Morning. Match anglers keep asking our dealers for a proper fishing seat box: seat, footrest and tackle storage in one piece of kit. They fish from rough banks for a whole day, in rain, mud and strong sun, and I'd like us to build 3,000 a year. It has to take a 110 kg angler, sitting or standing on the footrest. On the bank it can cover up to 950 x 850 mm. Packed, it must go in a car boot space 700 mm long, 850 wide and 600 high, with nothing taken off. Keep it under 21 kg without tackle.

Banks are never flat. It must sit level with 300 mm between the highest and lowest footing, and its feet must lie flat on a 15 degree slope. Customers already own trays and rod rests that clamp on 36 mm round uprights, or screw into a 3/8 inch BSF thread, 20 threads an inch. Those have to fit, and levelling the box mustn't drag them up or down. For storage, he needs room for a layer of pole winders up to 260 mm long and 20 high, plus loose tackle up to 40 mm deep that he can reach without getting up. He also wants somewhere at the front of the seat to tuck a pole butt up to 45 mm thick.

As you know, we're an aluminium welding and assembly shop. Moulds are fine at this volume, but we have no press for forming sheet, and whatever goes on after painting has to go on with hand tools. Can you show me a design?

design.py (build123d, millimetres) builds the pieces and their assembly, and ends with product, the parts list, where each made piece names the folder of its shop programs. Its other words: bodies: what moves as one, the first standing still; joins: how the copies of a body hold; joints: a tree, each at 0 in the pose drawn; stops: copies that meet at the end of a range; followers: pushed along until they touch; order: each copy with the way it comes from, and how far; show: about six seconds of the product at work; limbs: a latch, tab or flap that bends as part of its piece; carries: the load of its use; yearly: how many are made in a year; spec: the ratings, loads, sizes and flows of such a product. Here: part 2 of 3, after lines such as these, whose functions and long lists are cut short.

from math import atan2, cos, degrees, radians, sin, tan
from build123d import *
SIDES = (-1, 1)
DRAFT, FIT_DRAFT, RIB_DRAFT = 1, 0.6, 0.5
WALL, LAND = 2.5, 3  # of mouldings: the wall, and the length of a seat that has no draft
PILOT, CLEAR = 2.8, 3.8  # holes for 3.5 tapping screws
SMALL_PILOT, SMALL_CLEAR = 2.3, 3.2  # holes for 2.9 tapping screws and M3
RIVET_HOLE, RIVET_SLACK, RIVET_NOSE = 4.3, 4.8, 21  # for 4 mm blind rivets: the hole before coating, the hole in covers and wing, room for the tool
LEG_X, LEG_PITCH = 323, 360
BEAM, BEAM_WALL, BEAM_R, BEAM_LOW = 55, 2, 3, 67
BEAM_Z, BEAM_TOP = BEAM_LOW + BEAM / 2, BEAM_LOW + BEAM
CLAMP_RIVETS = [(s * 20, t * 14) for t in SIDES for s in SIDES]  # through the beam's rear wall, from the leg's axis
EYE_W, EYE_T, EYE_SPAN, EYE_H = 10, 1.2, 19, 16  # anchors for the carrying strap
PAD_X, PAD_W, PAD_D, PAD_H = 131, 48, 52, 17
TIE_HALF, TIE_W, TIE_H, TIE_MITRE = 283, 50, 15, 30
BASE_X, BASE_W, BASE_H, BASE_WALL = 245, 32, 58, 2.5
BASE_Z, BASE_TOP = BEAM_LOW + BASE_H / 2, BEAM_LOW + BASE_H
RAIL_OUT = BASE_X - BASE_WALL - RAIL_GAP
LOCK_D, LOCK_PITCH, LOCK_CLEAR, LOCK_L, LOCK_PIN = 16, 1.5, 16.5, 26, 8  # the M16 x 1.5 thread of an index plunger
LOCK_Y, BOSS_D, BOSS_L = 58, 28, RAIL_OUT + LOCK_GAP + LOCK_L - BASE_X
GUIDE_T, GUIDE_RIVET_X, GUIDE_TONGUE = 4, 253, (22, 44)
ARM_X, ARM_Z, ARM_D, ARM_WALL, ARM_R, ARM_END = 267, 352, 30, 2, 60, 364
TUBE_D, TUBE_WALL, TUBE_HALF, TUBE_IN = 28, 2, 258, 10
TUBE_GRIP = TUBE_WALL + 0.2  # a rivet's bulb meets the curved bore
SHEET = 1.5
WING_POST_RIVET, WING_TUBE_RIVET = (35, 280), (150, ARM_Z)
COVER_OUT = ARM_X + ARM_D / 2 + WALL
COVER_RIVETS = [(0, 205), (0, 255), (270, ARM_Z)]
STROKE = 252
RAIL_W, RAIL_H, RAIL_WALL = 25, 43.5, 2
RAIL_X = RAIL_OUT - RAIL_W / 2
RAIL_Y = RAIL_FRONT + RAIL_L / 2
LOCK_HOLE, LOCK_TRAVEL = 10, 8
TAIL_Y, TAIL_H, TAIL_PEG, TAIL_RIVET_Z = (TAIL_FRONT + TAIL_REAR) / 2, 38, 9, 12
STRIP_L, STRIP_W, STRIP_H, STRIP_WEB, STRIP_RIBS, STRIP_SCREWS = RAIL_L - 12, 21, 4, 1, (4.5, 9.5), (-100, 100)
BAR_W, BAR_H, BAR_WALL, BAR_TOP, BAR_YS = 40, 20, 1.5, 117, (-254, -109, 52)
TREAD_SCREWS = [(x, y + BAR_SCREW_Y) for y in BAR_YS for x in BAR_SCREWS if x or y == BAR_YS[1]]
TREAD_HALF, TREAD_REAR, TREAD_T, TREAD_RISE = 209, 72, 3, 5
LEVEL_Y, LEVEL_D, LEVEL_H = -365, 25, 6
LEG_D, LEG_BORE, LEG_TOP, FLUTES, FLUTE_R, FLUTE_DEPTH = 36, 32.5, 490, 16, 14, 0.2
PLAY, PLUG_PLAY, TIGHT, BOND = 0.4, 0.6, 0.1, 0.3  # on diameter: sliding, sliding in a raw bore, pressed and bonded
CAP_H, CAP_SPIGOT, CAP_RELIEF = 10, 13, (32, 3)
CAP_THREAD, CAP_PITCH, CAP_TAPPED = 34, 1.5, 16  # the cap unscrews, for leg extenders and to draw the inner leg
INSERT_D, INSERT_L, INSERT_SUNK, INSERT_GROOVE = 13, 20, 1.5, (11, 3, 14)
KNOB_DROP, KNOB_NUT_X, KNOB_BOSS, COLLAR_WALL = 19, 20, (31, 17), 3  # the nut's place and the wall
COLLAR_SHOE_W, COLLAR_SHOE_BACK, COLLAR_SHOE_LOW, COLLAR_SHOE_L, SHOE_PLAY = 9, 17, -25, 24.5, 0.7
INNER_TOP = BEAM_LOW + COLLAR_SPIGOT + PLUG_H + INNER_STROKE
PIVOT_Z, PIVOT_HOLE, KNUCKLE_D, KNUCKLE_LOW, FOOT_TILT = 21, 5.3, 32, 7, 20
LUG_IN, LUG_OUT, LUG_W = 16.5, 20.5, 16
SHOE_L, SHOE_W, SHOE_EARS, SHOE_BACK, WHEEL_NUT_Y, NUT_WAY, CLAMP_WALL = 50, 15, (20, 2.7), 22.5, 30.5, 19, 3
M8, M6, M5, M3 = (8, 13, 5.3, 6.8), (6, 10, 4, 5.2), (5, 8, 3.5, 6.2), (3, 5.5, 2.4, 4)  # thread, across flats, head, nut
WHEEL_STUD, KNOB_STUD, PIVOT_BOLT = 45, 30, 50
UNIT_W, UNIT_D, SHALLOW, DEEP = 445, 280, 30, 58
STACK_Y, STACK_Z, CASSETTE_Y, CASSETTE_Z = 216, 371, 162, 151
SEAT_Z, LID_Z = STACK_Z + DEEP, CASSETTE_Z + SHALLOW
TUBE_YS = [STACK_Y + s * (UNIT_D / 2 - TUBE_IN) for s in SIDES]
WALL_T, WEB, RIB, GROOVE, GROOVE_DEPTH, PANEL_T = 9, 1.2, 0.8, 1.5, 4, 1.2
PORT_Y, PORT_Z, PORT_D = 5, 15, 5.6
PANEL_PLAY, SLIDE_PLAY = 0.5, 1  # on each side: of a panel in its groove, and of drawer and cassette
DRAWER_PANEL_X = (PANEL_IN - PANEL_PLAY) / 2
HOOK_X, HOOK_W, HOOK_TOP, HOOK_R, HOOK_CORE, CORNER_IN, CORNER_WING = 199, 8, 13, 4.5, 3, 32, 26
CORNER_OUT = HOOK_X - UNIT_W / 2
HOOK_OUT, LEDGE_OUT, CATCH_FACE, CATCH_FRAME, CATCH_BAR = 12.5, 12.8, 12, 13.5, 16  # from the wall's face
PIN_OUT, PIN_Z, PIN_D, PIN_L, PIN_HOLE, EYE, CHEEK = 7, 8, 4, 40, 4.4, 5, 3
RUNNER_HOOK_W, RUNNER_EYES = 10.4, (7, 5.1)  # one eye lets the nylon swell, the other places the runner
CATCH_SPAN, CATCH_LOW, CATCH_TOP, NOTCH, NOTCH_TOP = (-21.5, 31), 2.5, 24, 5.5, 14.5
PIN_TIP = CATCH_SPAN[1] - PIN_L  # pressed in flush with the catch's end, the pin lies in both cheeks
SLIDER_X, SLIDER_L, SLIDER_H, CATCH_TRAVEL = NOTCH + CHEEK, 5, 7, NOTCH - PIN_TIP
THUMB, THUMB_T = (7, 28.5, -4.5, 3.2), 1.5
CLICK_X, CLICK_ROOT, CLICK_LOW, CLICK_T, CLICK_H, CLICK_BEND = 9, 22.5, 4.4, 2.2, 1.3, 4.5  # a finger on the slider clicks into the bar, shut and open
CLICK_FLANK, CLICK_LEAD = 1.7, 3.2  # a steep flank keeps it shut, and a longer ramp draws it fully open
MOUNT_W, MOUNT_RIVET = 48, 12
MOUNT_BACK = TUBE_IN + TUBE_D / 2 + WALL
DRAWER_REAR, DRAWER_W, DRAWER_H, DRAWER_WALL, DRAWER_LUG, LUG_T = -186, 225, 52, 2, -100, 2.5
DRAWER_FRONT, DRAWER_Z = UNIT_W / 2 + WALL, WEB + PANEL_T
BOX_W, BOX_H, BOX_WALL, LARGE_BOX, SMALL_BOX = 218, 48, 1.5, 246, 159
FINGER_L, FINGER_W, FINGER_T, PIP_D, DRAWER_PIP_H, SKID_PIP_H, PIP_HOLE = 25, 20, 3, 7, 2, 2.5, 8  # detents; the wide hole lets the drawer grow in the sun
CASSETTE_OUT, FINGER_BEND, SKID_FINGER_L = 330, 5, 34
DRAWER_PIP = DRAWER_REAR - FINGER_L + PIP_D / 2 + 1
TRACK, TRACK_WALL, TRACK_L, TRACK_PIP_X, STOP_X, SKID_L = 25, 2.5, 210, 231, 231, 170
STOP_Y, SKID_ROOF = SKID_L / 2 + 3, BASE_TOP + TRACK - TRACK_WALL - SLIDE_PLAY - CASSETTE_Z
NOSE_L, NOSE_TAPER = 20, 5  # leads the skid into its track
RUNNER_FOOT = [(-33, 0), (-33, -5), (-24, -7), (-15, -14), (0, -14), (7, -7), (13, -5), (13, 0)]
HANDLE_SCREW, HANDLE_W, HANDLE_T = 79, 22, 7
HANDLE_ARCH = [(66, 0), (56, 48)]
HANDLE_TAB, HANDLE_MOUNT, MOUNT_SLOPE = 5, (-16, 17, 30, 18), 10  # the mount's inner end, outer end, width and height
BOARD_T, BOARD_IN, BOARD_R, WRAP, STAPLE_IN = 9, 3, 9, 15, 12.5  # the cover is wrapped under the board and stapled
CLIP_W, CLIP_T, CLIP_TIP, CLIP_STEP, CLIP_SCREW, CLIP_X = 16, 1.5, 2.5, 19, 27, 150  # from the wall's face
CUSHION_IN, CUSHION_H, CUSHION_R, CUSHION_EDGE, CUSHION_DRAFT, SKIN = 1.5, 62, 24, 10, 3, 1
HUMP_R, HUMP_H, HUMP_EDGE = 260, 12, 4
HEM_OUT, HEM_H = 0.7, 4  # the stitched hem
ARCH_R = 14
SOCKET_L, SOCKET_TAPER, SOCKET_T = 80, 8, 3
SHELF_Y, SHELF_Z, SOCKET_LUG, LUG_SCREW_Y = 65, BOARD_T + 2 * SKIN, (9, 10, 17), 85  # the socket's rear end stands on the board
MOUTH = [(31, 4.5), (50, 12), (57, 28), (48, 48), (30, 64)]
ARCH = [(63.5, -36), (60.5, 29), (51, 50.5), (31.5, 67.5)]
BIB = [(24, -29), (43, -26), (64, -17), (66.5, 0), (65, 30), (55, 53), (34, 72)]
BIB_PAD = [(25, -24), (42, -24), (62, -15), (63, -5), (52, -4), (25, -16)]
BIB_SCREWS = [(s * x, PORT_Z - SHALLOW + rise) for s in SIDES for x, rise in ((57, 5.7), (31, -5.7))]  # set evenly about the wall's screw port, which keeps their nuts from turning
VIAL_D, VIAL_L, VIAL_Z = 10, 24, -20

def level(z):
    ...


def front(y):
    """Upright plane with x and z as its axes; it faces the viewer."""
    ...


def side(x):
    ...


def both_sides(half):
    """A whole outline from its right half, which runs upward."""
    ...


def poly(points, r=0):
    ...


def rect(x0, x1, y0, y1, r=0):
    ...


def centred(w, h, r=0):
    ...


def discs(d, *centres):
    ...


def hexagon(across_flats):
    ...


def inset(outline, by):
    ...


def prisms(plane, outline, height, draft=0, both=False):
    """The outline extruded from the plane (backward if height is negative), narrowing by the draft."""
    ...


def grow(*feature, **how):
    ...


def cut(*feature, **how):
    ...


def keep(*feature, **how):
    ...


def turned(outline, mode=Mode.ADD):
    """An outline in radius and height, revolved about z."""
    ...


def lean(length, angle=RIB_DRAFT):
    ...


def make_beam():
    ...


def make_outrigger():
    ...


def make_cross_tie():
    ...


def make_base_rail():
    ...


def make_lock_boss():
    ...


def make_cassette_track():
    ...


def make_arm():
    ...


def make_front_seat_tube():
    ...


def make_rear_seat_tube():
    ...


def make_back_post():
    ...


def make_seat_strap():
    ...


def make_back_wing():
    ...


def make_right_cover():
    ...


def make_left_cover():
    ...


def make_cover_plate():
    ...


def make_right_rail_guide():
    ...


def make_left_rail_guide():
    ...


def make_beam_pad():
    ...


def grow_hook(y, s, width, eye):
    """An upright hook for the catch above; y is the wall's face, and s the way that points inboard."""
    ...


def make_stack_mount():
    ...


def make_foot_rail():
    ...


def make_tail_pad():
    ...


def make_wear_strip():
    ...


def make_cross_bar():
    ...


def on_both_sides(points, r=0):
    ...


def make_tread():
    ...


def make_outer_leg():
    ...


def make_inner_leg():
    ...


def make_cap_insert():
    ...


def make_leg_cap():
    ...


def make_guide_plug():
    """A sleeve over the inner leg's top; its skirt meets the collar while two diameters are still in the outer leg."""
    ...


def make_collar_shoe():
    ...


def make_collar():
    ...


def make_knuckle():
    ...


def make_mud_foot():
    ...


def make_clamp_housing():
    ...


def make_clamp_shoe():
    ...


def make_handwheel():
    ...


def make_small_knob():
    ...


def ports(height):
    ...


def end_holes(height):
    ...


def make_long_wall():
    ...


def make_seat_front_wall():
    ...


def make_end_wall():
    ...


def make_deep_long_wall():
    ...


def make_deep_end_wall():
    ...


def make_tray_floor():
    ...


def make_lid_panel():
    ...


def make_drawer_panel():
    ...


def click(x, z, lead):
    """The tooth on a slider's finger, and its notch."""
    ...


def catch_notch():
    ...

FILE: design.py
def corner(height, hook, hand):
    """Corner block with the housing of a catch; x = 0 at the hook, y = 0 on the wall's face."""
    x0, x1 = CATCH_SPAN
    with BuildPart() as block:
        grow(front(-WALL), rect(CORNER_OUT - WALL, CORNER_IN, 0, height), -WALL, RIB_DRAFT)
        grow(front(-WALL), rect(CORNER_OUT - WALL, CORNER_OUT, 0, height), -WALL - CORNER_WING, RIB_DRAFT)
        grow(front(-WALL), rect(x0, x1, CATCH_LOW, CATCH_TOP, 1), CATCH_FACE - WALL, DRAFT)
        grow(front(-CATCH_FACE), rect(x0 + 1, -NOTCH - 0.5, CATCH_LOW + 0.5, CATCH_TOP - 3, 1.5), CATCH_FRAME - CATCH_FACE, 25)
        grow(front(-CATCH_FACE), rect(x0 + 0.5, x1 - 0.5, NOTCH_TOP + 0.5, CATCH_TOP - 0.5, 1.5), CATCH_BAR - CATCH_FACE, 5)  # the bar that stops a tipped unit
        if hook:
            grow(front(-WALL), rect(-6, 6, CATCH_TOP - 1, height), HOOK_OUT - WALL, DRAFT)
            if height == DEEP:
                grow(front(-WALL), rect(x0, x1, height - 4, height), HOOK_OUT - WALL, DRAFT)
            with BuildPart() as eye:
                grow(front(-WALL), rect(-HOOK_W / 2, HOOK_W / 2, height - 2, height + HOOK_TOP), HOOK_OUT - WALL, RIB_DRAFT)
                fillet(eye.edges().group_by(Axis.Y)[0].sort_by(Axis.Z)[-1], HOOK_R)
                cut(Plane.YZ, discs(EYE, (-PIN_OUT, height + PIN_Z)), HOOK_W, both=True)
                cut(side(HOOK_W / 2 - WALL), discs(HOOK_CORE, (-PIN_OUT, height + 2)), -HOOK_W)
            cut(Plane.XZ, rect(-3.5, 3.5, CATCH_TOP + 0.5, height - WALL), HOOK_OUT - 3, DRAFT)
        add(catch_notch(), mode=Mode.SUBTRACT)
        cut(front(-CATCH_FACE), rect(SLIDER_X - 0.1, SLIDER_X + SLIDER_L + CATCH_TRAVEL + 0.1, PIN_Z - SLIDER_H / 2 - 0.3, PIN_Z + SLIDER_H / 2 + 0.3), WALL - CATCH_FACE, RIB_DRAFT)
        cut(front(-CATCH_FACE), rect(NOTCH - 1, CORNER_IN, PIN_Z + THUMB[3] - 0.4, NOTCH_TOP + 0.5), -THUMB_T - 0.1, DRAFT)  # room for the finger
        for x, lead in ((CLICK_X, CLICK_FLANK), (CLICK_X + CATCH_TRAVEL, CLICK_LEAD)):
            cut(front(-CATCH_BAR), inset(click(x, PIN_Z + CLICK_LOW + CLICK_T, lead), -0.2), CATCH_FACE - THUMB_T - 0.1 - CATCH_BAR, DRAFT)
        cut(Plane.XZ, poly([(x0 + WALL, CATCH_LOW + WALL), (-SLIDER_X, CATCH_LOW + WALL), (-SLIDER_X, NOTCH_TOP + 3), (x1 - WALL, NOTCH_TOP + 3),
                            (x1 - WALL, CATCH_TOP - WALL), (x0 + WALL, CATCH_TOP - WALL)], 1), CATCH_FRAME - 3, DRAFT)
        cut(Plane.XZ, rect(x0 + 3, x1 - 3, NOTCH_TOP + 3.3, CATCH_TOP - 2.8, 1), CATCH_BAR - 3, DRAFT)
        cut(side(PIN_TIP - 1), discs(PIN_HOLE, (-PIN_OUT, PIN_Z)), PIN_L + 2)
        cut(side(CORNER_OUT), discs(CLEAR, *[(PORT_Y, z) for z in ports(height)]), -WALL - 1)
    return block.part if hand == "left" else block.part.mirror(Plane.YZ)


def make_left_top_corner():
    return corner(SHALLOW, False, "left")


def make_right_top_corner():
    return corner(SHALLOW, False, "right")


def make_left_tray_corner():
    return corner(SHALLOW, True, "left")


def make_right_tray_corner():
    return corner(SHALLOW, True, "right")


def make_left_deep_corner():
    return corner(DEEP, True, "left")


def make_right_deep_corner():
    return corner(DEEP, True, "right")


def make_left_catch_slider():
    face, (x0, x1, _, _), high = PIN_OUT - CATCH_FACE - 0.2, THUMB, CLICK_LOW + CLICK_T
    with BuildPart() as slider:
        grow(front(face), rect(SLIDER_X, SLIDER_X + SLIDER_L, -SLIDER_H / 2, THUMB[3]), face - 3.5, RIB_DRAFT)
        grow(front(face), rect(*THUMB, 1), THUMB_T, 10)
        grow(front(face), rect(CLICK_ROOT, x1, 0, high), THUMB_T, 10)
        grow(front(face), rect(x0, x1, CLICK_LOW, high) + click(CLICK_X, high, CLICK_FLANK), THUMB_T, DRAFT, both=True)
        for x in (10, 15, 20):
            grow(front(face - THUMB_T), rect(x, x + 1.6, -3, 2.4), 0.5, 20)
        cut(side(SLIDER_X - 1), discs(PIN_D - TIGHT), SLIDER_L + 2)
    return slider.part


def make_right_catch_slider():
    return make_left_catch_slider().mirror(Plane.YZ)


def grow_pip(x, z, height):
    grow(level(z), discs(PIP_D, (x, 0)), height, 45)


def make_drawer():
    half, lug = DRAWER_W / 2, UNIT_D / 2 - WALL_T - SLIDE_PLAY
    with BuildPart() as drawer:
        grow(level(DRAWER_H), rect(DRAWER_REAR, DRAWER_FRONT + 2, -half, half), -DRAWER_H, RIB_DRAFT)
        grow(level(DRAWER_H), rect(DRAWER_FRONT, DRAWER_FRONT + 3, -half - 3.5, half + 3.5), -DRAWER_H, RIB_DRAFT)
        for x in (DRAWER_REAR, DRAWER_LUG):  # lugs guide it, and the second pair stops it
            grow(level(DRAWER_H), rect(x, x + LUG_T, -lug, lug), -DRAWER_H, RIB_DRAFT)
        grow(level(DRAWER_H), rect(DRAWER_REAR + 1, DRAWER_LUG + 1, -lug + 0.2, lug - 0.2), -DRAWER_WALL, DRAFT)
        for wall, feature, top in ((0, grow, DRAWER_H), (WALL, cut, DRAWER_H - 16)):  # the finger pull
            pull = poly([(DRAWER_FRONT + 3 - 1 + (wall > 0), s * (65 - 2 * wall)) for s in SIDES] + [(DRAWER_FRONT + 20 - wall, s * (45 - wall / 2)) for s in (1, -1)])
            feature(level(top), pull, 16 - wall if wall else -16, DRAFT)
        cut(level(DRAWER_H), rect(DRAWER_REAR + FINGER_T, DRAWER_FRONT, DRAWER_WALL - half, half - DRAWER_WALL, 2), DRAWER_WALL - DRAWER_H, RIB_DRAFT)
        grow(level(DRAWER_H), rect(DRAWER_REAR - FINGER_L, DRAWER_REAR + 1, -FINGER_W / 2, FINGER_W / 2), -FINGER_T, DRAFT)
        grow_pip(DRAWER_PIP, DRAWER_H, DRAWER_PIP_H)
    return drawer.part


def insert_box(length):
    with BuildPart() as box:
        grow(level(BOX_H), centred(length, BOX_W, 3), -BOX_H, DRAFT)
        for s in SIDES:
            cut(level(BOX_H), rect(BOX_WALL - length / 2, length / 2 - BOX_WALL, s * 0.5, s * (BOX_W / 2 - BOX_WALL), 1.5), BOX_WALL - BOX_H, DRAFT)
    return box.part


def make_large_insert():
    return insert_box(LARGE_BOX)


def make_small_insert():
    return insert_box(SMALL_BOX)


def runner_slot():
    """The gap round the detent's finger."""
    x, root = TRACK_PIP_X - HOOK_X, 5 - SKID_FINGER_L
    return poly([(x - 6.5, root), (x - 4.5, root), (x - 4.5, 5), (x + 4.5, 5), (x + 4.5, root), (x + 6.5, root), (x + 6.5, 7), (x - 6.5, 7)], 0.5)


def skid_side():
    """The skid seen from its side, with a tapered nose at each end."""
    low, end, tip = BASE_TOP - CASSETTE_Z, SKID_L / 2, SKID_L / 2 + NOSE_L
    return poly(both_sides([(end, low), (tip, low + NOSE_TAPER), (tip, SKID_ROOF - NOSE_TAPER), (end, SKID_ROOF)]))

def make_cassette_runner():
    end, (x0, x1) = UNIT_D / 2 + LEDGE_OUT, (RUNNER_FOOT[0][0], RUNNER_FOOT[-1][0])
    roof, low, out = SKID_ROOF, BASE_TOP - CASSETTE_Z, BASE_X - TRACK_WALL - SLIDE_PLAY - HOOK_X
    with BuildPart() as runner:
        grow(Plane.XY, rect(x0, x1, -end, end), -3, DRAFT)
        for s, eye in zip(SIDES, RUNNER_EYES):
            with BuildPart():
                grow(Plane.XY, rect(x0, x1, s * end, s * (end - 3)), -15, DRAFT)
                keep(Plane.XZ, poly(RUNNER_FOOT), end, both=True)
            grow_hook(s * UNIT_D / 2, -s, RUNNER_HOOK_W, eye)
        for x in (-14, -5):
            grow(Plane.XY, rect(x - 1, x + 1, 1 - end, end - 1), -14, RIB_DRAFT)
        grow(Plane.XY, rect(x1 - 1, x1 + 4, -SKID_L / 2, SKID_L / 2), -3, DRAFT)
        grow(Plane.XY, rect(x1 + 2, x1 + 5, -SKID_L / 2 - 1, SKID_L / 2 + 1), low, RIB_DRAFT)
        grow(level(roof), rect(x1 + 3, out, -SKID_L / 2, SKID_L / 2), low - roof, RIB_DRAFT)
        for s in SIDES:
            with BuildPart():
                root, tip = s * (SKID_L / 2 - 1), s * (SKID_L / 2 + NOSE_L - 0.5)
                grow(level(roof), poly([(out - 3.5, root), (out, root), (out - NOSE_TAPER, tip), (out - NOSE_TAPER - 3, tip)]), low - roof, RIB_DRAFT)
                keep(Plane.YZ, skid_side(), 2 * out)
        cut(level(low), rect(x1 + 2 + WALL, out - WALL, WALL - SKID_L / 2, SKID_L / 2 - WALL), roof - low - FINGER_T, RIB_DRAFT)
        cut(level(roof), runner_slot(), -FINGER_T, 3)
        grow_pip(TRACK_PIP_X - HOOK_X, roof, SKID_PIP_H)
    return runner.part


def handle_arch(wall):
    (foot, _), (shoulder, high) = HANDLE_ARCH
    return poly(both_sides([(foot + 12 - wall, -high), (shoulder - wall, high - wall)]), 38 - wall)


def make_lid_handle():
    with BuildPart() as handle:
        grow(Plane.XZ, handle_arch(0), HANDLE_W, both=True)
        keep(Plane.XY, centred(4 * HANDLE_SCREW, HANDLE_W), 60, DRAFT)
        fillet([edge for edge in handle.edges() if edge.center().Z > 1 and abs(edge.center().Y) > 1], 3)
        grow(Plane.XY, centred(2 * HANDLE_SCREW + 18, HANDLE_W, 4), HANDLE_TAB, DRAFT)
        cut(Plane.XZ, handle_arch(HANDLE_T), HANDLE_W, both=True)
        cut(level(HANDLE_TAB), discs(8.2, *both_sides([(HANDLE_SCREW, 0)])), -HANDLE_TAB, DRAFT)
    return handle.part


def handle_gate():
    return prisms(Plane.XY, rect(-30, -9, -HANDLE_W / 2 - 1.2, HANDLE_W / 2 + 1.2), 20, 3)

def make_handle_mount():
    x0, x1, w, h = HANDLE_MOUNT
    roof = h - lean(-x0, MOUNT_SLOPE) - 1
    with BuildPart() as mount:
        for wall, mode in ((0, Mode.ADD), (WALL, Mode.SUBTRACT)):
            with BuildPart(mode=mode):
                grow(Plane.XY, rect(x0 + wall, x1 - wall, wall - w / 2, w / 2 - wall, 5 - wall), h, 4)
                keep(Plane.XZ, poly([(x0, 0), (x1, 0), (x1, h - wall - lean(x1 - x0, MOUNT_SLOPE)), (x0, h - wall)]), w, both=True)
        add(handle_gate(), mode=Mode.SUBTRACT)
        grow(level(roof), discs(7.5), -roof, DRAFT)
        grow(level(roof), rect(-1, 1, 1.5 - w / 2, w / 2 - 1.5), HANDLE_TAB - roof, DRAFT)  # a rib that holds the strap's tab down
        cut(Plane.XY, discs(PILOT), roof - 1.5)
    return mount.part


# Seat
def seat_plan(by, deeper=0):
    """The board's outline with its notch for the pole socket, so far in from the walls' faces."""
    mouth_x, y = ARCH[0][0] - BOARD_IN + by, SHELF_Y + SKIN - BOARD_IN + by + deeper
    with BuildSketch() as plan:
        add(centred(UNIT_W - 2 * by, UNIT_D - 2 * by, BOARD_R))
        add(Pos(0, -UNIT_D / 2) * poly(both_sides([(mouth_x, 0), (mouth_x - lean(y, SOCKET_TAPER), y)])), mode=Mode.SUBTRACT)
    return plan.sketch


def clip_screws():
    return [(s * CLIP_X, t * (UNIT_D / 2 - CLIP_SCREW)) for s in SIDES for t in SIDES] + both_sides([(UNIT_W / 2 - CLIP_SCREW, 0)])


def make_seat_board():
    with BuildPart() as board:
        with BuildSketch() as plan:
            add(seat_plan(BOARD_IN, deeper=5))
            fillet([corner for corner in plan.vertices() if abs(corner.X) < 2 * ARCH[0][0]], 6)
        extrude(amount=BOARD_T)
        cut(Plane.XY, discs(SMALL_PILOT, *clip_screws()), BOARD_T)
        cut(Plane.XY, discs(CLEAR, (0, LUG_SCREW_Y - UNIT_D / 2)), BOARD_T)
    return board.part


def cushion(under):
    """The cushion's body, so far under its outer face."""
    w, d, h = UNIT_W / 2 - CUSHION_IN - under, UNIT_D / 2 - CUSHION_IN - under, CUSHION_H - under
    with BuildPart() as body:
        grow(Plane.XY, centred(2 * w, 2 * d), h, CUSHION_DRAFT)
        fillet(body.edges().group_by(Axis.Z)[-1].filter_by(Axis.Y), CUSHION_R - under)
        ends = body.faces().sort_by(Axis.Y)
        fillet([e for f in (ends[0], ends[-1]) for e in f.edges() if e.center().Z > 1], CUSHION_EDGE - under)
        hem = centred(2 * (w + HEM_OUT), 2 * (d + HEM_OUT), CUSHION_EDGE + HEM_OUT - under)
        grow(Plane.XY, hem, HEM_H, CUSHION_DRAFT)
        grow(level(HEM_H), inset(hem, lean(HEM_H, CUSHION_DRAFT)), 2, 30)
        with BuildPart() as hump:  # over the pole socket
            with Locations(Location((0, 10 - UNIT_D / 2, CUSHION_H + HUMP_H - HUMP_R), (0, 90, 0))):
                Sphere(HUMP_R - under)
            keep(Plane.XY, centred(2 * w, 2 * d), 2 * h, CUSHION_DRAFT)
            fillet(hump.edges().sort_by(Axis.Z)[-1], HUMP_EDGE - under)
            keep(level(h - 20), centred(2 * w, 3 * d), h)
    return body.part


def socket_pocket(under):
    """The room for the pole socket, so far under the cover's face."""
    depth = SOCKET_L + SOCKET_LUG[1] + 4 + under
    with BuildPart() as pocket:
        grow(front(-UNIT_D / 2), inset(poly(both_sides(ARCH), ARCH_R), -under), -depth - 1, SOCKET_TAPER)
        keep(level(-10), rect(-UNIT_W / 2, UNIT_W / 2, -UNIT_D, depth - UNIT_D / 2), 2 * CUSHION_H, CUSHION_DRAFT)
        cut(Plane.YZ, rect(SHELF_Y + under - UNIT_D / 2, 0, -CUSHION_H, SHELF_Z - under, 5 - under), UNIT_W, both=True)
    return pocket.part


def padding():
    """Board and foam together, as the cover is stretched over them."""
    with BuildPart() as pad:
        add(cushion(SKIN))
        add(socket_pocket(SKIN), mode=Mode.SUBTRACT)
        cut(Plane.XY, centred(UNIT_W, UNIT_D), SKIN)
    return pad.part


def make_seat_foam():
    with BuildPart() as foam:
        add(padding())
        cut(Plane.XY, centred(UNIT_W, UNIT_D), SKIN + BOARD_T)
    return foam.part


def make_seat_skin():
    with BuildPart() as skin:
        add(cushion(0))
        add([socket_pocket(0), padding()], mode=Mode.SUBTRACT)
        cut(Plane.XY, seat_plan(BOARD_IN + WRAP), SKIN)
    return skin.part


def vial_pocket():
    return prisms(Plane.XZ, rect(-VIAL_L / 2 - 0.4, VIAL_L / 2 + 0.4, VIAL_Z - VIAL_D / 2 - 0.3, VIAL_Z + VIAL_D / 2 + 0.3), VIAL_D + 0.2, RIB_DRAFT)


def make_pole_socket():
    opening, (wide, long, high) = poly(both_sides(MOUTH), ARCH_R), SOCKET_LUG
    with BuildPart() as socket:
        grow(Plane.XZ, poly(both_sides(BIB), 6), SOCKET_T, 15)
        grow(Plane.XZ, inset(opening, -WALL), -SOCKET_L, SOCKET_TAPER)
        grow(front(SHELF_Y - 5), rect(-wide / 2, wide / 2, SHELF_Z - 0.2, SHELF_Z + high), SHELF_Y - 5 - SOCKET_L - long, RIB_DRAFT)
        cut(level(SHELF_Z - 1), discs(PILOT, (0, LUG_SCREW_Y)), high + 1)
        for outline in on_both_sides(BIB_PAD, 2):
            grow(front(-SOCKET_T), outline, 1, 30)
        grow(front(-SOCKET_T), rect(-16, 16, VIAL_Z - 8, VIAL_Z + 9, 2), VIAL_D - 1, 4)
        cut(front(-SOCKET_T), inset(opening, -lean(SOCKET_T, SOCKET_TAPER)), WALL - SOCKET_L - SOCKET_T, SOCKET_TAPER)
        add(vial_pocket(), mode=Mode.SUBTRACT)
        cut(front(-SOCKET_T - VIAL_D), rect(-10, 10, VIAL_Z - 4, VIAL_Z + 14), 2 - VIAL_D, 3)  # the level's window
        cut(Plane.XZ, discs(SMALL_CLEAR, *BIB_SCREWS), SOCKET_T + 1)
    return socket.part


# Bought parts
def hexagon_bolt(size, length):
    with BuildPart() as bolt:
        grow(Plane.XY, hexagon(size[1]), size[2])
        grow(Plane.XY, discs(size[0]), -length)
    return bolt.part


def nut(size):
    with BuildPart() as body:
        grow(Plane.XY, hexagon(size[1]), size[3])
        cut(Plane.XY, discs(size[0]), size[3])
    return body.part


def make_pivot_bolt():
    with BuildPart() as bolt:
        turned(poly([(0, -PIVOT_BOLT), (2.5, -PIVOT_BOLT), (2.5, 0), (4.75, 0), (4.75, 0.5), (3.8, 1.8), (2, 2.75), (0, 2.75)]))
        cut(level(2.75), hexagon(3), -2)
    return bolt.part


def pan_screw(d, length, tapping=True):
    flat, point = (0.1, 0.8) if tapping else (0.4, 0.1)
    with BuildPart() as screw:
        turned(poly([(0, -length), (flat * d, -length), (d / 2, point * d - length), (d / 2, 0), (0.94 * d, 0), (0.94 * d, 0.45 * d), (0.64 * d, 0.82 * d), (0, 0.82 * d)]))
        for w, h in ((d, 0.2 * d), (0.2 * d, d)):
            cut(level(0.82 * d), centred(w, h), -0.4 * d)
    return screw.part


def blind_rivet(grip):
    """A 4 mm dome-head rivet as set through that grip, with its mandrel in it."""
    tail = [(0, 5.6), (1.8, 5.6), (2.15, 4), (2.9, 1.6), (2.3, 0), (2, 0)]
    with BuildPart() as rivet:
        turned(poly([(r, -grip - z) for r, z in tail] + [(2, 0), (4.2, 0), (4.2, 0.6), (2.7, 1.4), (1.2, 1.7), (1.2, 0.5), (0, 0.5)]))
    return rivet.part


def rod(d, length, edge=0.3):
    with BuildPart() as body:
        grow(Plane.XY, discs(d), length)
        chamfer(body.edges().filter_by(GeomType.CIRCLE), edge)
    return body.part


def make_lock_body():
    with BuildPart() as body:
        grow(Plane.XY, discs(LOCK_D), -LOCK_L)
        grow(Plane.XY, hexagon(19), 8)
        cut(Plane.XY, discs(LOCK_PIN + 0.06), LOCK_L, both=True)
    return body.part


def make_lock_pin():
    r, tip = LOCK_PIN / 2, -LOCK_L - LOCK_TRAVEL
    with BuildPart() as pin:
        turned(poly([(0, tip), (r - 0.6, tip), (r, tip + 0.6), (r, 8.3), (9.6, 8.3), (10, 19), (15.5, 27), (14.4, 31), (8.5, 36), (0, 37.3)]))
    return pin.part


def make_strap_eye():
    x, r = CLAMP_RIVETS[-1][0], EYE_SPAN / 2
    with BuildPart() as eye:
        grow(Plane.XY, centred(2 * x + EYE_W, EYE_W, 4), EYE_T)
        for wall, feature in ((0, grow), (EYE_T, cut)):
            feature(Plane.XZ, rect(wall - r, r - wall, -EYE_H, EYE_H - wall, r - wall - 0.5), EYE_W / 2, both=True)
        cut(Plane.XY, centred(2 * EYE_SPAN, 2 * EYE_W), -EYE_H)
        cut(Plane.XY, discs(RIVET_HOLE, (-x, 0), (x, 0)), EYE_T)
    return eye.part


def make_seat_clip():
    """Screwed under the board, its tongue hooks under the wall's upper edge; y = 0 on the wall's face."""
    tongue, end = -2 * WEB - GROOVE, CLIP_SCREW + 6
    with BuildPart() as clip:
        grow(Plane.YZ, poly([(CLIP_TIP, tongue), (CLIP_STEP, tongue), (CLIP_STEP, SKIN), (end, SKIN), (end, SKIN - CLIP_T), (CLIP_STEP + CLIP_T, SKIN - CLIP_T),
                             (CLIP_STEP + CLIP_T, tongue - CLIP_T), (CLIP_TIP, tongue - CLIP_T)], 0.6), CLIP_W / 2, both=True)
        cut(level(SKIN), discs(SMALL_CLEAR, (0, CLIP_SCREW)), -CLIP_T)
    return clip.part


def make_staple():
    crown, leg, wire, width = 12.8, 6, 0.65, 0.95
    with BuildPart() as staple:
        grow(Plane.XZ, rect(-crown / 2, crown / 2, wire - leg, wire), width / 2, both=True)
        cut(Plane.XY, centred(crown - 2 * wire, 2 * width), -leg)
    return staple.part


# Places
def facing(point, way):
    """For a screw or rivet: its head is on that side of the point."""
    return Location(Plane(point, z_dir=way))


def rolled(s, point):
    """On the left side the piece is rolled over about y."""
    return Location(point, (0, 90 - 90 * s, 0))


def swung(s, point):
    """On the left side, or at the rear, the piece is swung round about z."""
    return Location(point, (0, 0, 90 - 90 * s))


UP, DOWN, FRONT, BACK, LEFT, RIGHT = (0, 0, 1), (0, 0, -1), (0, -1, 0), (0, 1, 0), (-1, 0, 0), (1, 0, 0)
LEGS = [(s, y) for y in (-LEG_PITCH, 0, LEG_PITCH) for s in SIDES]
AXES = [Location((s * LEG_X, y, 0)) for s, y in LEGS]
CLAMPS = [rolled(s, (s * LEG_X, y, BEAM_Z)) for s, y in LEGS]
COLLARS = [swung(s, (s * LEG_X, y, BEAM_LOW)) for s, y in LEGS]
STACK, SEAT, TRAY, LID = UNITS = [Location((0, y, z)) for y, z in ((STACK_Y, STACK_Z), (STACK_Y, SEAT_Z), (CASSETTE_Y, CASSETTE_Z), (CASSETTE_Y, LID_Z))]
FACES = [swung(s, (0, -s * UNIT_D / 2, 0)) for s in (1, -1)]  # front, rear
ENDS = [Location((s * UNIT_W / 2, 0, 0), (0, 0, 90 * s)) for s in SIDES]
CATCHES = [unit * face * rolled(-s, (s * HOOK_X, -PIN_OUT, PIN_Z)) for unit in UNITS for face in FACES for s in SIDES]
SLIDERS = [[unit * face * Pos(s * HOOK_X, -PIN_OUT, PIN_Z) for unit in UNITS for face in FACES] for s in SIDES]
TAILS = [rolled(s, (s * RAIL_OUT, TAIL_Y, BASE_Z)) for s in SIDES]
CLAMP_FIXINGS = [[facing((s * LEG_X + x, y + BEAM / 2, BEAM_Z + z), BACK) for x, z in CLAMP_RIVETS] for s, y in LEGS]  # the lower pair, then the upper
EYES = [Location((s * LEG_X, y + BEAM / 2, BEAM_Z + CLAMP_RIVETS[-1][1]), (-90, 0, 0)) for s, y in LEGS[2:]]
STRIPS = [rolled(t, (s * RAIL_X, RAIL_Y, BASE_Z + t * RAIL_H / 2)) for t in (1, -1) for s in SIDES]
MOUNTS = [STACK * face * Pos(s * HOOK_X, 0, 0) for face in FACES for s in SIDES]
PADS = [Pos(s * PAD_X, y, BEAM_LOW) for y in (-LEG_PITCH, LEG_PITCH) for s in SIDES]
LOCKS = [facing((s * (BASE_X + BOSS_L), LOCK_Y, BASE_Z), (s, 0, 0)) for s in SIDES]
DRAWER = STACK * Pos(0, 0, DRAWER_Z)
LID_TOP = LID * Pos(0, 0, SHALLOW - WEB - GROOVE + PANEL_T)
CUSHION = SEAT * Pos(0, 0, SHALLOW)
SOCKET = CUSHION * FACES[0]
CLIPS = [CUSHION * face * Pos(s * CLIP_X, 0, 0) for face in FACES for s in SIDES] + [CUSHION * end for end in ENDS]
STAPLE_ROWS = [(FACES[0], STAPLE_IN, (-200, -160, -120, -80, 80, 120, 160, 200)), (FACES[0], SHELF_Y + STAPLE_IN - SKIN, (-25, 25)), (FACES[1], STAPLE_IN, range(-200, 201, 50)),
               *[(end, STAPLE_IN, range(-90, 91, 45)) for end in ENDS]]
WING_Y = TUBE_YS[1] + TUBE_D / 2


def corners(s, *units):
    return [unit * face * Pos(s * HOOK_X, 0, 0) for unit in units for face in FACES]


def each(piece, places):
    return [place * piece for place in places]


if __name__ == "__main__":
    screw, sheet_rivet, shell_rivet = pan_screw(3.5, 13), blind_rivet(SHEET + TUBE_GRIP), blind_rivet(WALL + TUBE_GRIP)
    wheel_at, knob_at = facing((0, -SHOE_BACK - WHEEL_STUD, 0), FRONT), facing((COLLAR_SHOE_BACK + KNOB_STUD, 0, -KNOB_DROP), RIGHT)
    assembly = Compound(children=[
        Pos(0, 0, BEAM_LOW - TIE_H / 2) * make_cross_tie(),  # Cross tie
        *each(make_beam(), [Pos(0, s * LEG_PITCH, BEAM_Z) for s in SIDES]),  # Beam
        *each(make_outrigger(), [rolled(s, (0, 0, BEAM_Z)) for s in SIDES]),  # Outrigger
        *each(make_base_rail(), [rolled(s, (s * BASE_X, 0, BASE_Z)) for s in SIDES]),  # Base rail
        *each(make_lock_boss(), [lock * Pos(0, 0, -BOSS_L) for lock in LOCKS]),  # Lock boss
        *each(make_cassette_track(), [swung(s, (s * BASE_X, CASSETTE_Y, BASE_TOP + TRACK)) for s in SIDES]),  # Cassette track
        *each(make_arm(), [Pos(s * ARM_X, 0, 0) for s in SIDES]),  # Arm
        Pos(0, TUBE_YS[0], ARM_Z) * make_front_seat_tube(),  # Front seat tube
        swung(-1, (0, TUBE_YS[1], ARM_Z)) * make_rear_seat_tube(),  # Rear seat tube
        Pos(0, TUBE_YS[1], 0) * make_back_post(),  # Back post
        Pos(0, STACK_Y, ARM_Z + TUBE_D / 2) * make_seat_strap(),  # Seat strap
        front(WING_Y + SHEET) * make_back_wing(),  # Back wing
        *each(sheet_rivet, [facing((x, WING_Y + SHEET, z), BACK) for x, z in both_sides([WING_POST_RIVET, WING_TUBE_RIVET])]),  # Wing rivet
        make_left_cover(),  # Left cover
        make_right_cover(),  # Right cover
        *each(shell_rivet, [facing((s * COVER_OUT, y, z), (s, 0, 0)) for s in SIDES for y, z in COVER_RIVETS]),  # Cover rivet
        *each(make_cover_plate(), [side(s * (ARM_X - ARM_D / 2 - SHEET / 2) - SHEET / 2) for s in SIDES]),  # Cover plate
        *each(sheet_rivet, [facing((s * (ARM_X - ARM_D / 2 - SHEET), y, z), (-s, 0, 0)) for s in SIDES for y, z in COVER_RIVETS[:2]]),  # Plate rivet
        Pos(0, -BEAM / 2, BEAM_Z) * make_left_rail_guide(),  # Left rail guide
        Pos(0, -BEAM / 2, BEAM_Z) * make_right_rail_guide(),  # Right rail guide
        *each(blind_rivet(GUIDE_T + BEAM_WALL), [facing((s * GUIDE_RIVET_X, -BEAM / 2 - GUIDE_T, BEAM_Z), FRONT) for s in SIDES]),  # Guide rivet
        *each(make_beam_pad(), PADS),  # Beam pad
        *each(blind_rivet(WALL + BEAM_WALL), [pad * facing((0, 0, -WALL), DOWN) for pad in PADS]),  # Pad rivet
        *each(make_stack_mount(), MOUNTS),  # Stack mount

        *each(shell_rivet, [mount * facing((s * MOUNT_RIVET, MOUNT_BACK, ARM_Z - STACK_Z), BACK) for mount in MOUNTS for s in SIDES]),  # Mount rivet
        *each(blind_rivet(TRACK_WALL), [facing((s * STOP_X, CASSETTE_Y + STOP_Y, BASE_TOP + TRACK), UP) for s in SIDES]),  # Stop rivet
        *each(make_lock_body(), LOCKS),  # Lock body
        *each(make_lock_pin(), LOCKS),  # Lock pin
        *each(make_foot_rail(), [rolled(s, (s * RAIL_X, RAIL_Y, BASE_Z)) for s in SIDES]),  # Foot rail
        *each(make_tail_pad(), TAILS),  # Tail pad
        *each(blind_rivet(WALL + RAIL_WALL), [tail * facing((WALL, 0, s * TAIL_RIVET_Z), RIGHT) for tail in TAILS for s in SIDES]),  # Tail rivet
        *each(make_cross_bar(), [Pos(0, y, BAR_TOP - BAR_H / 2) for y in BAR_YS]),  # Cross bar
        *each(make_wear_strip(), STRIPS),  # Wear strip
        *each(pan_screw(2.9, 9.5), [strip * Pos(0, y, STRIP_WEB) for strip in STRIPS for y in STRIP_SCREWS]),  # Strip screw
        make_tread(),  # Tread
        *each(screw, [Pos(x, y, BAR_TOP + TREAD_T) for x, y in TREAD_SCREWS]),  # Tread screw
        Pos(0, LEVEL_Y, BEAM_TOP) * rod(LEVEL_D, LEVEL_H),  # Footplate level
        *each(make_clamp_housing(), CLAMPS),  # Clamp housing
        *each(blind_rivet(BEAM_WALL + CLAMP_WALL), [at for four in CLAMP_FIXINGS[:2] for at in four] + [at for four in CLAMP_FIXINGS[2:] for at in four[:2]]),  # Clamp rivet
        *each(make_strap_eye(), EYES),  # Strap eye
        *each(blind_rivet(EYE_T + BEAM_WALL + CLAMP_WALL), [at * Pos(0, 0, EYE_T) for four in CLAMP_FIXINGS[2:] for at in four[2:]]),  # Eye rivet
        *each(make_clamp_shoe(), CLAMPS),  # Clamp shoe
        *each(nut(M8), [clamp * front(-WHEEL_NUT_Y).location for clamp in CLAMPS]),  # Wheel nut
        *each(hexagon_bolt(M8, WHEEL_STUD), [clamp * wheel_at for clamp in CLAMPS]),  # Wheel stud
        *each(make_handwheel(), [clamp * wheel_at for clamp in CLAMPS]),  # Handwheel
        *each(make_outer_leg(), AXES),  # Outer leg
        *each(make_leg_cap(), [axis * Pos(0, 0, LEG_TOP) for axis in AXES]),  # Leg cap
        *each(make_cap_insert(), [axis * Pos(0, 0, LEG_TOP + CAP_H - INSERT_SUNK) for axis in AXES]),  # Cap insert

        *each(make_collar(), COLLARS),  # Collar
        *each(make_collar_shoe(), COLLARS),  # Collar shoe
        *each(nut(M6), [collar * Location((KNOB_NUT_X, 0, -KNOB_DROP), (0, 90, 0)) for collar in COLLARS]),  # Knob nut
        *each(hexagon_bolt(M6, KNOB_STUD), [collar * knob_at for collar in COLLARS]),  # Knob stud
        *each(make_small_knob(), [collar * knob_at for collar in COLLARS]),  # Small knob
        *each(make_inner_leg(), AXES),  # Inner leg
        *each(make_guide_plug(), [axis * Pos(0, 0, INNER_TOP) for axis in AXES]),  # Guide plug
        *each(make_knuckle(), AXES),  # Knuckle
        *each(make_mud_foot(), AXES),  # Mud foot
        *each(make_pivot_bolt(), [axis * facing((0, -LUG_OUT, PIVOT_Z), FRONT) for axis in AXES]),  # Pivot bolt
        *each(nut(M5), [axis * Location((0, LUG_OUT, PIVOT_Z), (-90, 0, 90)) for axis in AXES]),  # Pivot nut
        *each(make_deep_long_wall(), [STACK * Pos(WALL_T / 2, 0, 0) * face for face in FACES]),  # Deep long wall
        STACK * ENDS[0] * make_deep_end_wall(),  # Deep end wall
        *each(make_drawer_panel(), [STACK * Pos(DRAWER_PANEL_X, 0, z) for z in (WEB, DEEP - WEB - GROOVE)]),  # Drawer panel
        SEAT * FACES[0] * make_seat_front_wall(),  # Seat front wall
        *each(make_long_wall(), [unit * face for unit in (TRAY, LID) for face in FACES] + [SEAT * FACES[1]]),  # Long wall
        *each(make_end_wall(), [unit * end for unit in (TRAY, LID, SEAT) for end in ENDS]),  # End wall
        TRAY * Pos(0, 0, WEB) * make_tray_floor(),  # Tray floor
        LID_TOP * Pos(0, 0, -PANEL_T) * make_lid_panel(),  # Lid panel
        *each(make_left_deep_corner(), corners(-1, STACK)),  # Left deep corner
        *each(make_right_deep_corner(), corners(1, STACK)),  # Right deep corner
        *each(make_left_tray_corner(), corners(-1, TRAY)),  # Left tray corner
        *each(make_right_tray_corner(), corners(1, TRAY)),  # Right tray corner
        *each(make_left_top_corner(), corners(-1, LID, SEAT)),  # Left top corner
        *each(make_right_top_corner(), corners(1, LID, SEAT)),  # Right top corner
        *each(pan_screw(3.5, 25), [unit * facing((s * (UNIT_W / 2 + WALL), y, z), (s, 0, 0)) for unit, height in ((TRAY, SHALLOW), (LID, SHALLOW), (SEAT, SHALLOW), (STACK, DEEP)) for s in SIDES for y, z in end_holes(height)]),  # Corner screw
        *each(make_left_catch_slider(), SLIDERS[0]),  # Left catch slider
        *each(make_right_catch_slider(), SLIDERS[1]),  # Right catch slider
        *each(rod(PIN_D, PIN_L, 0.8), [catch * facing((PIN_TIP, 0, 0), RIGHT) for catch in CATCHES]),  # Catch pin
        DRAWER * make_drawer(),  # Drawer
        DRAWER * Pos(DRAWER_FRONT - 1 - LARGE_BOX / 2, 0, DRAWER_WALL) * make_large_insert(),  # Large insert
        DRAWER * Pos(DRAWER_FRONT - 1.5 - LARGE_BOX - SMALL_BOX / 2, 0, DRAWER_WALL) * make_small_insert(),  # Small insert
        *each(make_cassette_runner(), [TRAY * swung(s, (s * HOOK_X, 0, 0)) for s in SIDES]),  # Cassette runner
        LID_TOP * make_lid_handle(),  # Lid handle
        *each(make_handle_mount(), [LID_TOP * swung(s, (s * HANDLE_SCREW, 0, 0)) for s in SIDES]),  # Handle mount
        *each(screw, [LID_TOP * facing((s * HANDLE_SCREW, 0, -PANEL_T), DOWN) for s in SIDES]),  # Handle screw
        CUSHION * Pos(0, 0, SKIN) * make_seat_board(),  # Seat board
        CUSHION * make_seat_foam(),  # Seat foam
        CUSHION * make_seat_skin(),  # Seat skin
        *each(make_staple(), [CUSHION * edge * facing((x, y, 0), DOWN) for edge, y, row in STAPLE_ROWS for x in row]),  # Staple
        *each(make_seat_clip(), CLIPS),  # Seat clip
        *each(pan_screw(2.9, 9.5), [clip * facing((0, CLIP_SCREW, SKIN - CLIP_T), DOWN) for clip in CLIPS]),  # Clip screw
        SOCKET * make_pole_socket(),  # Pole socket
        SOCKET * facing((0, LUG_SCREW_Y, SKIN), DOWN) * pan_screw(3.5, 25),  # Lug screw
        *each(pan_screw(3, 12, tapping=False), [SOCKET * facing((x, -SOCKET_T - 1, z), FRONT) for x, z in BIB_SCREWS]),  # Socket screw
        *each(nut(M3), [SOCKET * Location((x, RIB + WEB, z), (-90, 0, 0)) for x, z in BIB_SCREWS]),  # Socket nut
        SOCKET * facing((-VIAL_L / 2, -VIAL_D / 2, VIAL_Z), RIGHT) * rod(VIAL_D, VIAL_L),  # Seat level
    ])


# The product
LIME, ANODISED, BLACK, BLACK_STEEL = "#d4f01e paint", "black anodised", "#161616 plastic", "#161616 stainless"
EXTRUDED, STRUCTURAL, SHEET_ALLOY, NYLON, STAINLESS = "aluminium 6063-T6", "aluminium 6061-T6", "aluminium 5052-H32", "PA6-GF30", "stainless steel 304"
CORNER_NAMES = [f"{hand} {kind} corner" for kind in ("deep", "tray", "top") for hand in ("Left", "Right")]
MADE = [(STRUCTURAL, LIME, ["Cross tie", "Beam", "Outrigger", "Base rail", "Lock boss", "Cassette track", "Arm", "Front seat tube", "Rear seat tube", "Back post", "Seat strap", "Foot rail", "Cross bar"]),
        (STRUCTURAL, ANODISED, ["Inner leg"]), (STRUCTURAL, "aluminium", ["Clamp shoe", "Collar shoe"]),
        (EXTRUDED, ANODISED, ["Outer leg", "Deep long wall", "Deep end wall", "Seat front wall", "Long wall", "End wall"]),
        (SHEET_ALLOY, ANODISED, ["Back wing", "Cover plate", "Drawer panel", "Tray floor", "Lid panel"]),
        (NYLON, BLACK, ["Stack mount", "Clamp housing", "Handwheel", "Leg cap", "Collar", "Small knob", "Guide plug", "Knuckle", "Mud foot", "Handle mount", *CORNER_NAMES]),
        ("PA6", BLACK, ["Left catch slider", "Right catch slider", "Cassette runner"]),
        ("PP", BLACK, ["Left cover", "Right cover", "Beam pad", "Tread", "Drawer", "Pole socket"]),
        ("PP", "#b4dc1e plastic", ["Large insert"]), ("PP", "#1e3c8c plastic", ["Small insert"]), ("HDPE", BLACK, ["Wear strip", "Left rail guide", "Right rail guide", "Tail pad"]),
        ("TPE", "black rubber", ["Lid handle"]), ("fabric", "#1e1e1e plastic", ["Seat skin"]), ("foam", "grey foam", ["Seat foam"]), ("plywood", "plywood", ["Seat board"]),
        ("brass C360", "nickel", ["Cap insert"])]  # the seat's fabric is vinyl coated
pieces = {name: {"folder": name.lower().replace(" ", "_"), "material": material, "finish": finish} for material, finish, names in MADE for name in names}
pieces["Lock boss"]["threads"] = [{"male": False, "d": LOCK_D, "pitch": LOCK_PITCH, "from": [0, 0, 0], "to": [0, 0, BOSS_L]}]
pieces["Outer leg"]["threads"] = [{"male": False, "d": CAP_THREAD, "pitch": CAP_PITCH, "from": [0, 0, LEG_TOP], "to": [0, 0, LEG_TOP - CAP_TAPPED]}]
pieces["Leg cap"]["threads"] = [{"male": True, "d": CAP_THREAD, "pitch": CAP_PITCH, "from": [0, 0, -CAP_RELIEF[1]], "to": [0, 0, -CAP_SPIGOT]}]
BOUGHT = [("TAPPING 3.5x13", BLACK_STEEL, ["Tread screw", "Handle screw"]), ("TAPPING 3.5x25", BLACK_STEEL, ["Corner screw", "Lug screw"]), ("TAPPING 2.9x9.5", BLACK_STEEL, ["Strip screw", "Clip screw"]),
          ("ISO7045 M3x12", "stainless steel", ["Socket screw"]), ("ISO10511 M3", "stainless steel", ["Socket nut"]),
          (f"ISO4017 M8x{WHEEL_STUD}", "stainless steel", ["Wheel stud"]), ("ISO4032 M8", "stainless steel", ["Wheel nut"]),
          (f"ISO4017 M6x{KNOB_STUD}", "stainless steel", ["Knob stud"]), ("ISO4032 M6", "stainless steel", ["Knob nut"]),
          (f"ISO7380 M5x{PIVOT_BOLT}", BLACK_STEEL, ["Pivot bolt"]), ("ISO7040 M5", BLACK_STEEL, ["Pivot nut"])]
pieces |= {name: {"bought": standard, "material": STAINLESS, "finish": finish} for standard, finish, names in BOUGHT for name in names}
RIVETS = [(6, "1 to 3", ["Stop"]), (8, "3 to 5", ["Wing", "Cover", "Plate", "Pad", "Mount", "Tail"]), (10, "5 to 6.5", ["Guide", "Clamp", "Eye"])]
pieces |= {f"{place} rivet": {"bought": f"blind rivet 4 x {length}, dome, aluminium, grip {grip}", "material": "aluminium AlMg3.5", "finish": ANODISED, "grams": 0.7, "set": True}
           for length, grip, places in RIVETS for place in places}
# The catch pin's middle third has three grooves, swollen to 4.2, that bite in the slider; it is drawn plain
pieces["Catch pin"] = {"bought": f"grooved pin {PIN_D} x {PIN_L}, centre grooves, hardened stainless", "material": "stainless steel 420, hardened", "finish": "stainless steel", "grams": 3.9}
PLUNGER = "index plunger M16x1.5, pin 8, travel 8, with rest position, stainless"
pieces |= {"Lock body": {"bought": PLUNGER, "material": STAINLESS, "finish": "stainless steel", "grams": 35, "threads": [{"male": True, "d": LOCK_D, "pitch": LOCK_PITCH, "from": [0, 0, -1], "to": [0, 0, -LOCK_L]}]},
           "Lock pin": {"bought": PLUNGER, "material": "stainless steel pin with a pa6 knob", "finish": "black", "grams": 35},
           "Strap eye": {"bought": "lacing eye, pressed strip, 40 mm centres", "material": STAINLESS, "finish": BLACK_STEEL, "grams": 7},
           "Seat clip": {"bought": "table-top Z-clip, 16 wide, 5 mm offset", "material": STAINLESS, "finish": "stainless steel", "grams": 6.5},
           "Staple": {"bought": "staple 80/6, crown 12.8 x leg 6, upholstery, stainless", "material": STAINLESS, "finish": "stainless steel", "grams": 0.11},
           "Footplate level": {"bought": "bull's-eye spirit level 25 x 6", "material": "acrylic", "finish": "#d4f01e plastic", "grams": 3},
           "Seat level": {"bought": "spirit level vial 10 x 24", "material": "acrylic", "finish": "#14a05a plastic", "grams": 2}}


def copies(name, *numbers):
    return [f"{name}-{n}" for n in numbers]


def first(name, count):
    return copies(name, *range(1, count + 1))


def numbered(n, *names):
    return [f"{name}-{n}" for name in names]


def put(what, way=None, travel=60):
    return {"put": [what] if isinstance(what, str) else what} | ({"from": way, "travel": travel} if way else {})


def overmoulded(part, insert, way):
    return [{"group": part, "steps": [put(insert), put(part, way)]}, put(f"@{part}", way)]


def pair(name, travel=60, inward=1):
    """The left and the right copy, each from its own side."""
    return [put(f"{name}-{n}", (s * inward, 0, 0), travel) for n, s in enumerate(SIDES, 1)]


def point(place, x=0, y=0, z=0):
    return list((place * Pos(x, y, z)).position)


def slide(name, on, at, axis, travel, **more):
    return {"name": name, "type": "slide", "on": on, "moves": name, "at": at, "axis": axis, "range": travel} | more


bodies = {"frame": [],
          "footplate": ["Beam-1", "Tread-1", "Footplate level-1", *first("Foot rail", 2), *first("Cross bar", 3), *first("Wear strip", 4), *first("Strip screw", 8), *first("Tread screw", 7),
                        *first("Tail pad", 2), *first("Tail rivet", 4), *first("Clamp rivet", 8), *[c for n in (1, 2) for c in numbered(n, "Beam pad", "Pad rivet", "Clamp housing", "Clamp shoe", "Wheel nut")]],
          "left lock": ["Lock pin-1"], "right lock": ["Lock pin-2"], "drawer": ["Drawer-1", "Large insert-1", "Small insert-1"]}
joints = [slide(f"{hand} lock", "frame", point(lock), (s, 0, 0), [0, LOCK_TRAVEL]) for hand, lock, s in zip(("left", "right"), LOCKS, SIDES)]
joints += [slide("footplate", "frame", [0, RAIL_Y, BASE_Z], BACK, [0, STROKE], after={"left lock": LOCK_TRAVEL, "right lock": LOCK_TRAVEL}, holds_by=["Lock pin-1", "Foot rail-1"])]
stops = [{"joint": "footplate", "at": 0, "between": ["Tail pad-1", "Lock body-1"]}, {"joint": "footplate", "at": STROKE, "between": ["Foot rail-1", "Beam-2"]}]
joins = [[a, b, "weld"] for n in (1, 2) for a, b in [  # TIG
    *[(f"Base rail-{n}", other) for other in ("Cross tie-1", "Beam-2", *numbered(n, "Outrigger", "Lock boss", "Cassette track"))], (f"Outrigger-{n}", "Cross tie-1"),
    *[(f"Arm-{n}", other) for other in (f"Outrigger-{n}", "Front seat tube-1", "Rear seat tube-1")], *[(f"Foot rail-{n}", other) for other in ("Beam-1", *first("Cross bar", 3))]]]
joins += [[a, b, "weld"] for a, b in (("Back post-1", "Beam-2"), ("Back post-1", "Rear seat tube-1"), ("Seat strap-1", "Front seat tube-1"), ("Seat strap-1", "Rear seat tube-1"))]
joins += [["Large insert-1", "Drawer-1", "rests"], ["Small insert-1", "Drawer-1", "rests"], ["Seat foam-1", "Seat board-1", "glue"], ["Seat skin-1", "Seat foam-1", "glue"]]
joins += [[sheet, wall, "glue"] for sheet in first("Drawer panel", 2) for wall in first("Deep long wall", 2)]  # the panels tie the housing's open end

order = [put("Cross tie-1"), put(first("Base rail", 2), UP), put(first("Outrigger", 2), UP), put("Beam-2", BACK), *pair("Lock boss"), put(first("Cassette track", 2), UP),
         {"group": "seat frame", "steps": [put("Rear seat tube-1"), put("Back post-1", DOWN), put("Seat strap-1", UP), put("Front seat tube-1", DOWN), *pair("Arm")]}, put("@seat frame", UP, 300),
         {"group": "footplate", "steps": [put("Beam-1"), put(first("Foot rail", 2), BACK), put(first("Cross bar", 3), UP), *pair("Tail pad"), put(first("Tail rivet", 2), LEFT, 20),
                                          put(copies("Tail rivet", 3, 4), RIGHT, 20), put(copies("Wear strip", 1, 2), UP), put(first("Strip screw", 4), UP),
                                          put(copies("Wear strip", 3, 4), DOWN), put(copies("Strip screw", 5, 6, 7, 8), DOWN), put("Footplate level-1", UP), put("Tread-1", UP), put(first("Tread screw", 7), UP)]},
         put("@footplate", FRONT, 200), put(["Left rail guide-1", "Right rail guide-1"], FRONT, 30), put(first("Guide rivet", 2), FRONT, 20),
         *[put(numbered(n, "Lock body", "Lock pin"), (s, 0, 0)) for n, s in enumerate(SIDES, 1)],
         put(first("Beam pad", 4), DOWN), put(first("Pad rivet", 4), DOWN), put("Back wing-1", BACK), put(first("Wing rivet", 4), BACK), put(first("Stop rivet", 2), UP, 20),
         *pair("Cover plate", inward=-1), put(copies("Plate rivet", 1, 2), RIGHT, 20), put(copies("Plate rivet", 3, 4), LEFT, 20),
         put("Left cover-1", LEFT), put(first("Cover rivet", 3), LEFT, 20), put("Right cover-1", RIGHT), put(copies("Cover rivet", 4, 5, 6), RIGHT, 20)]
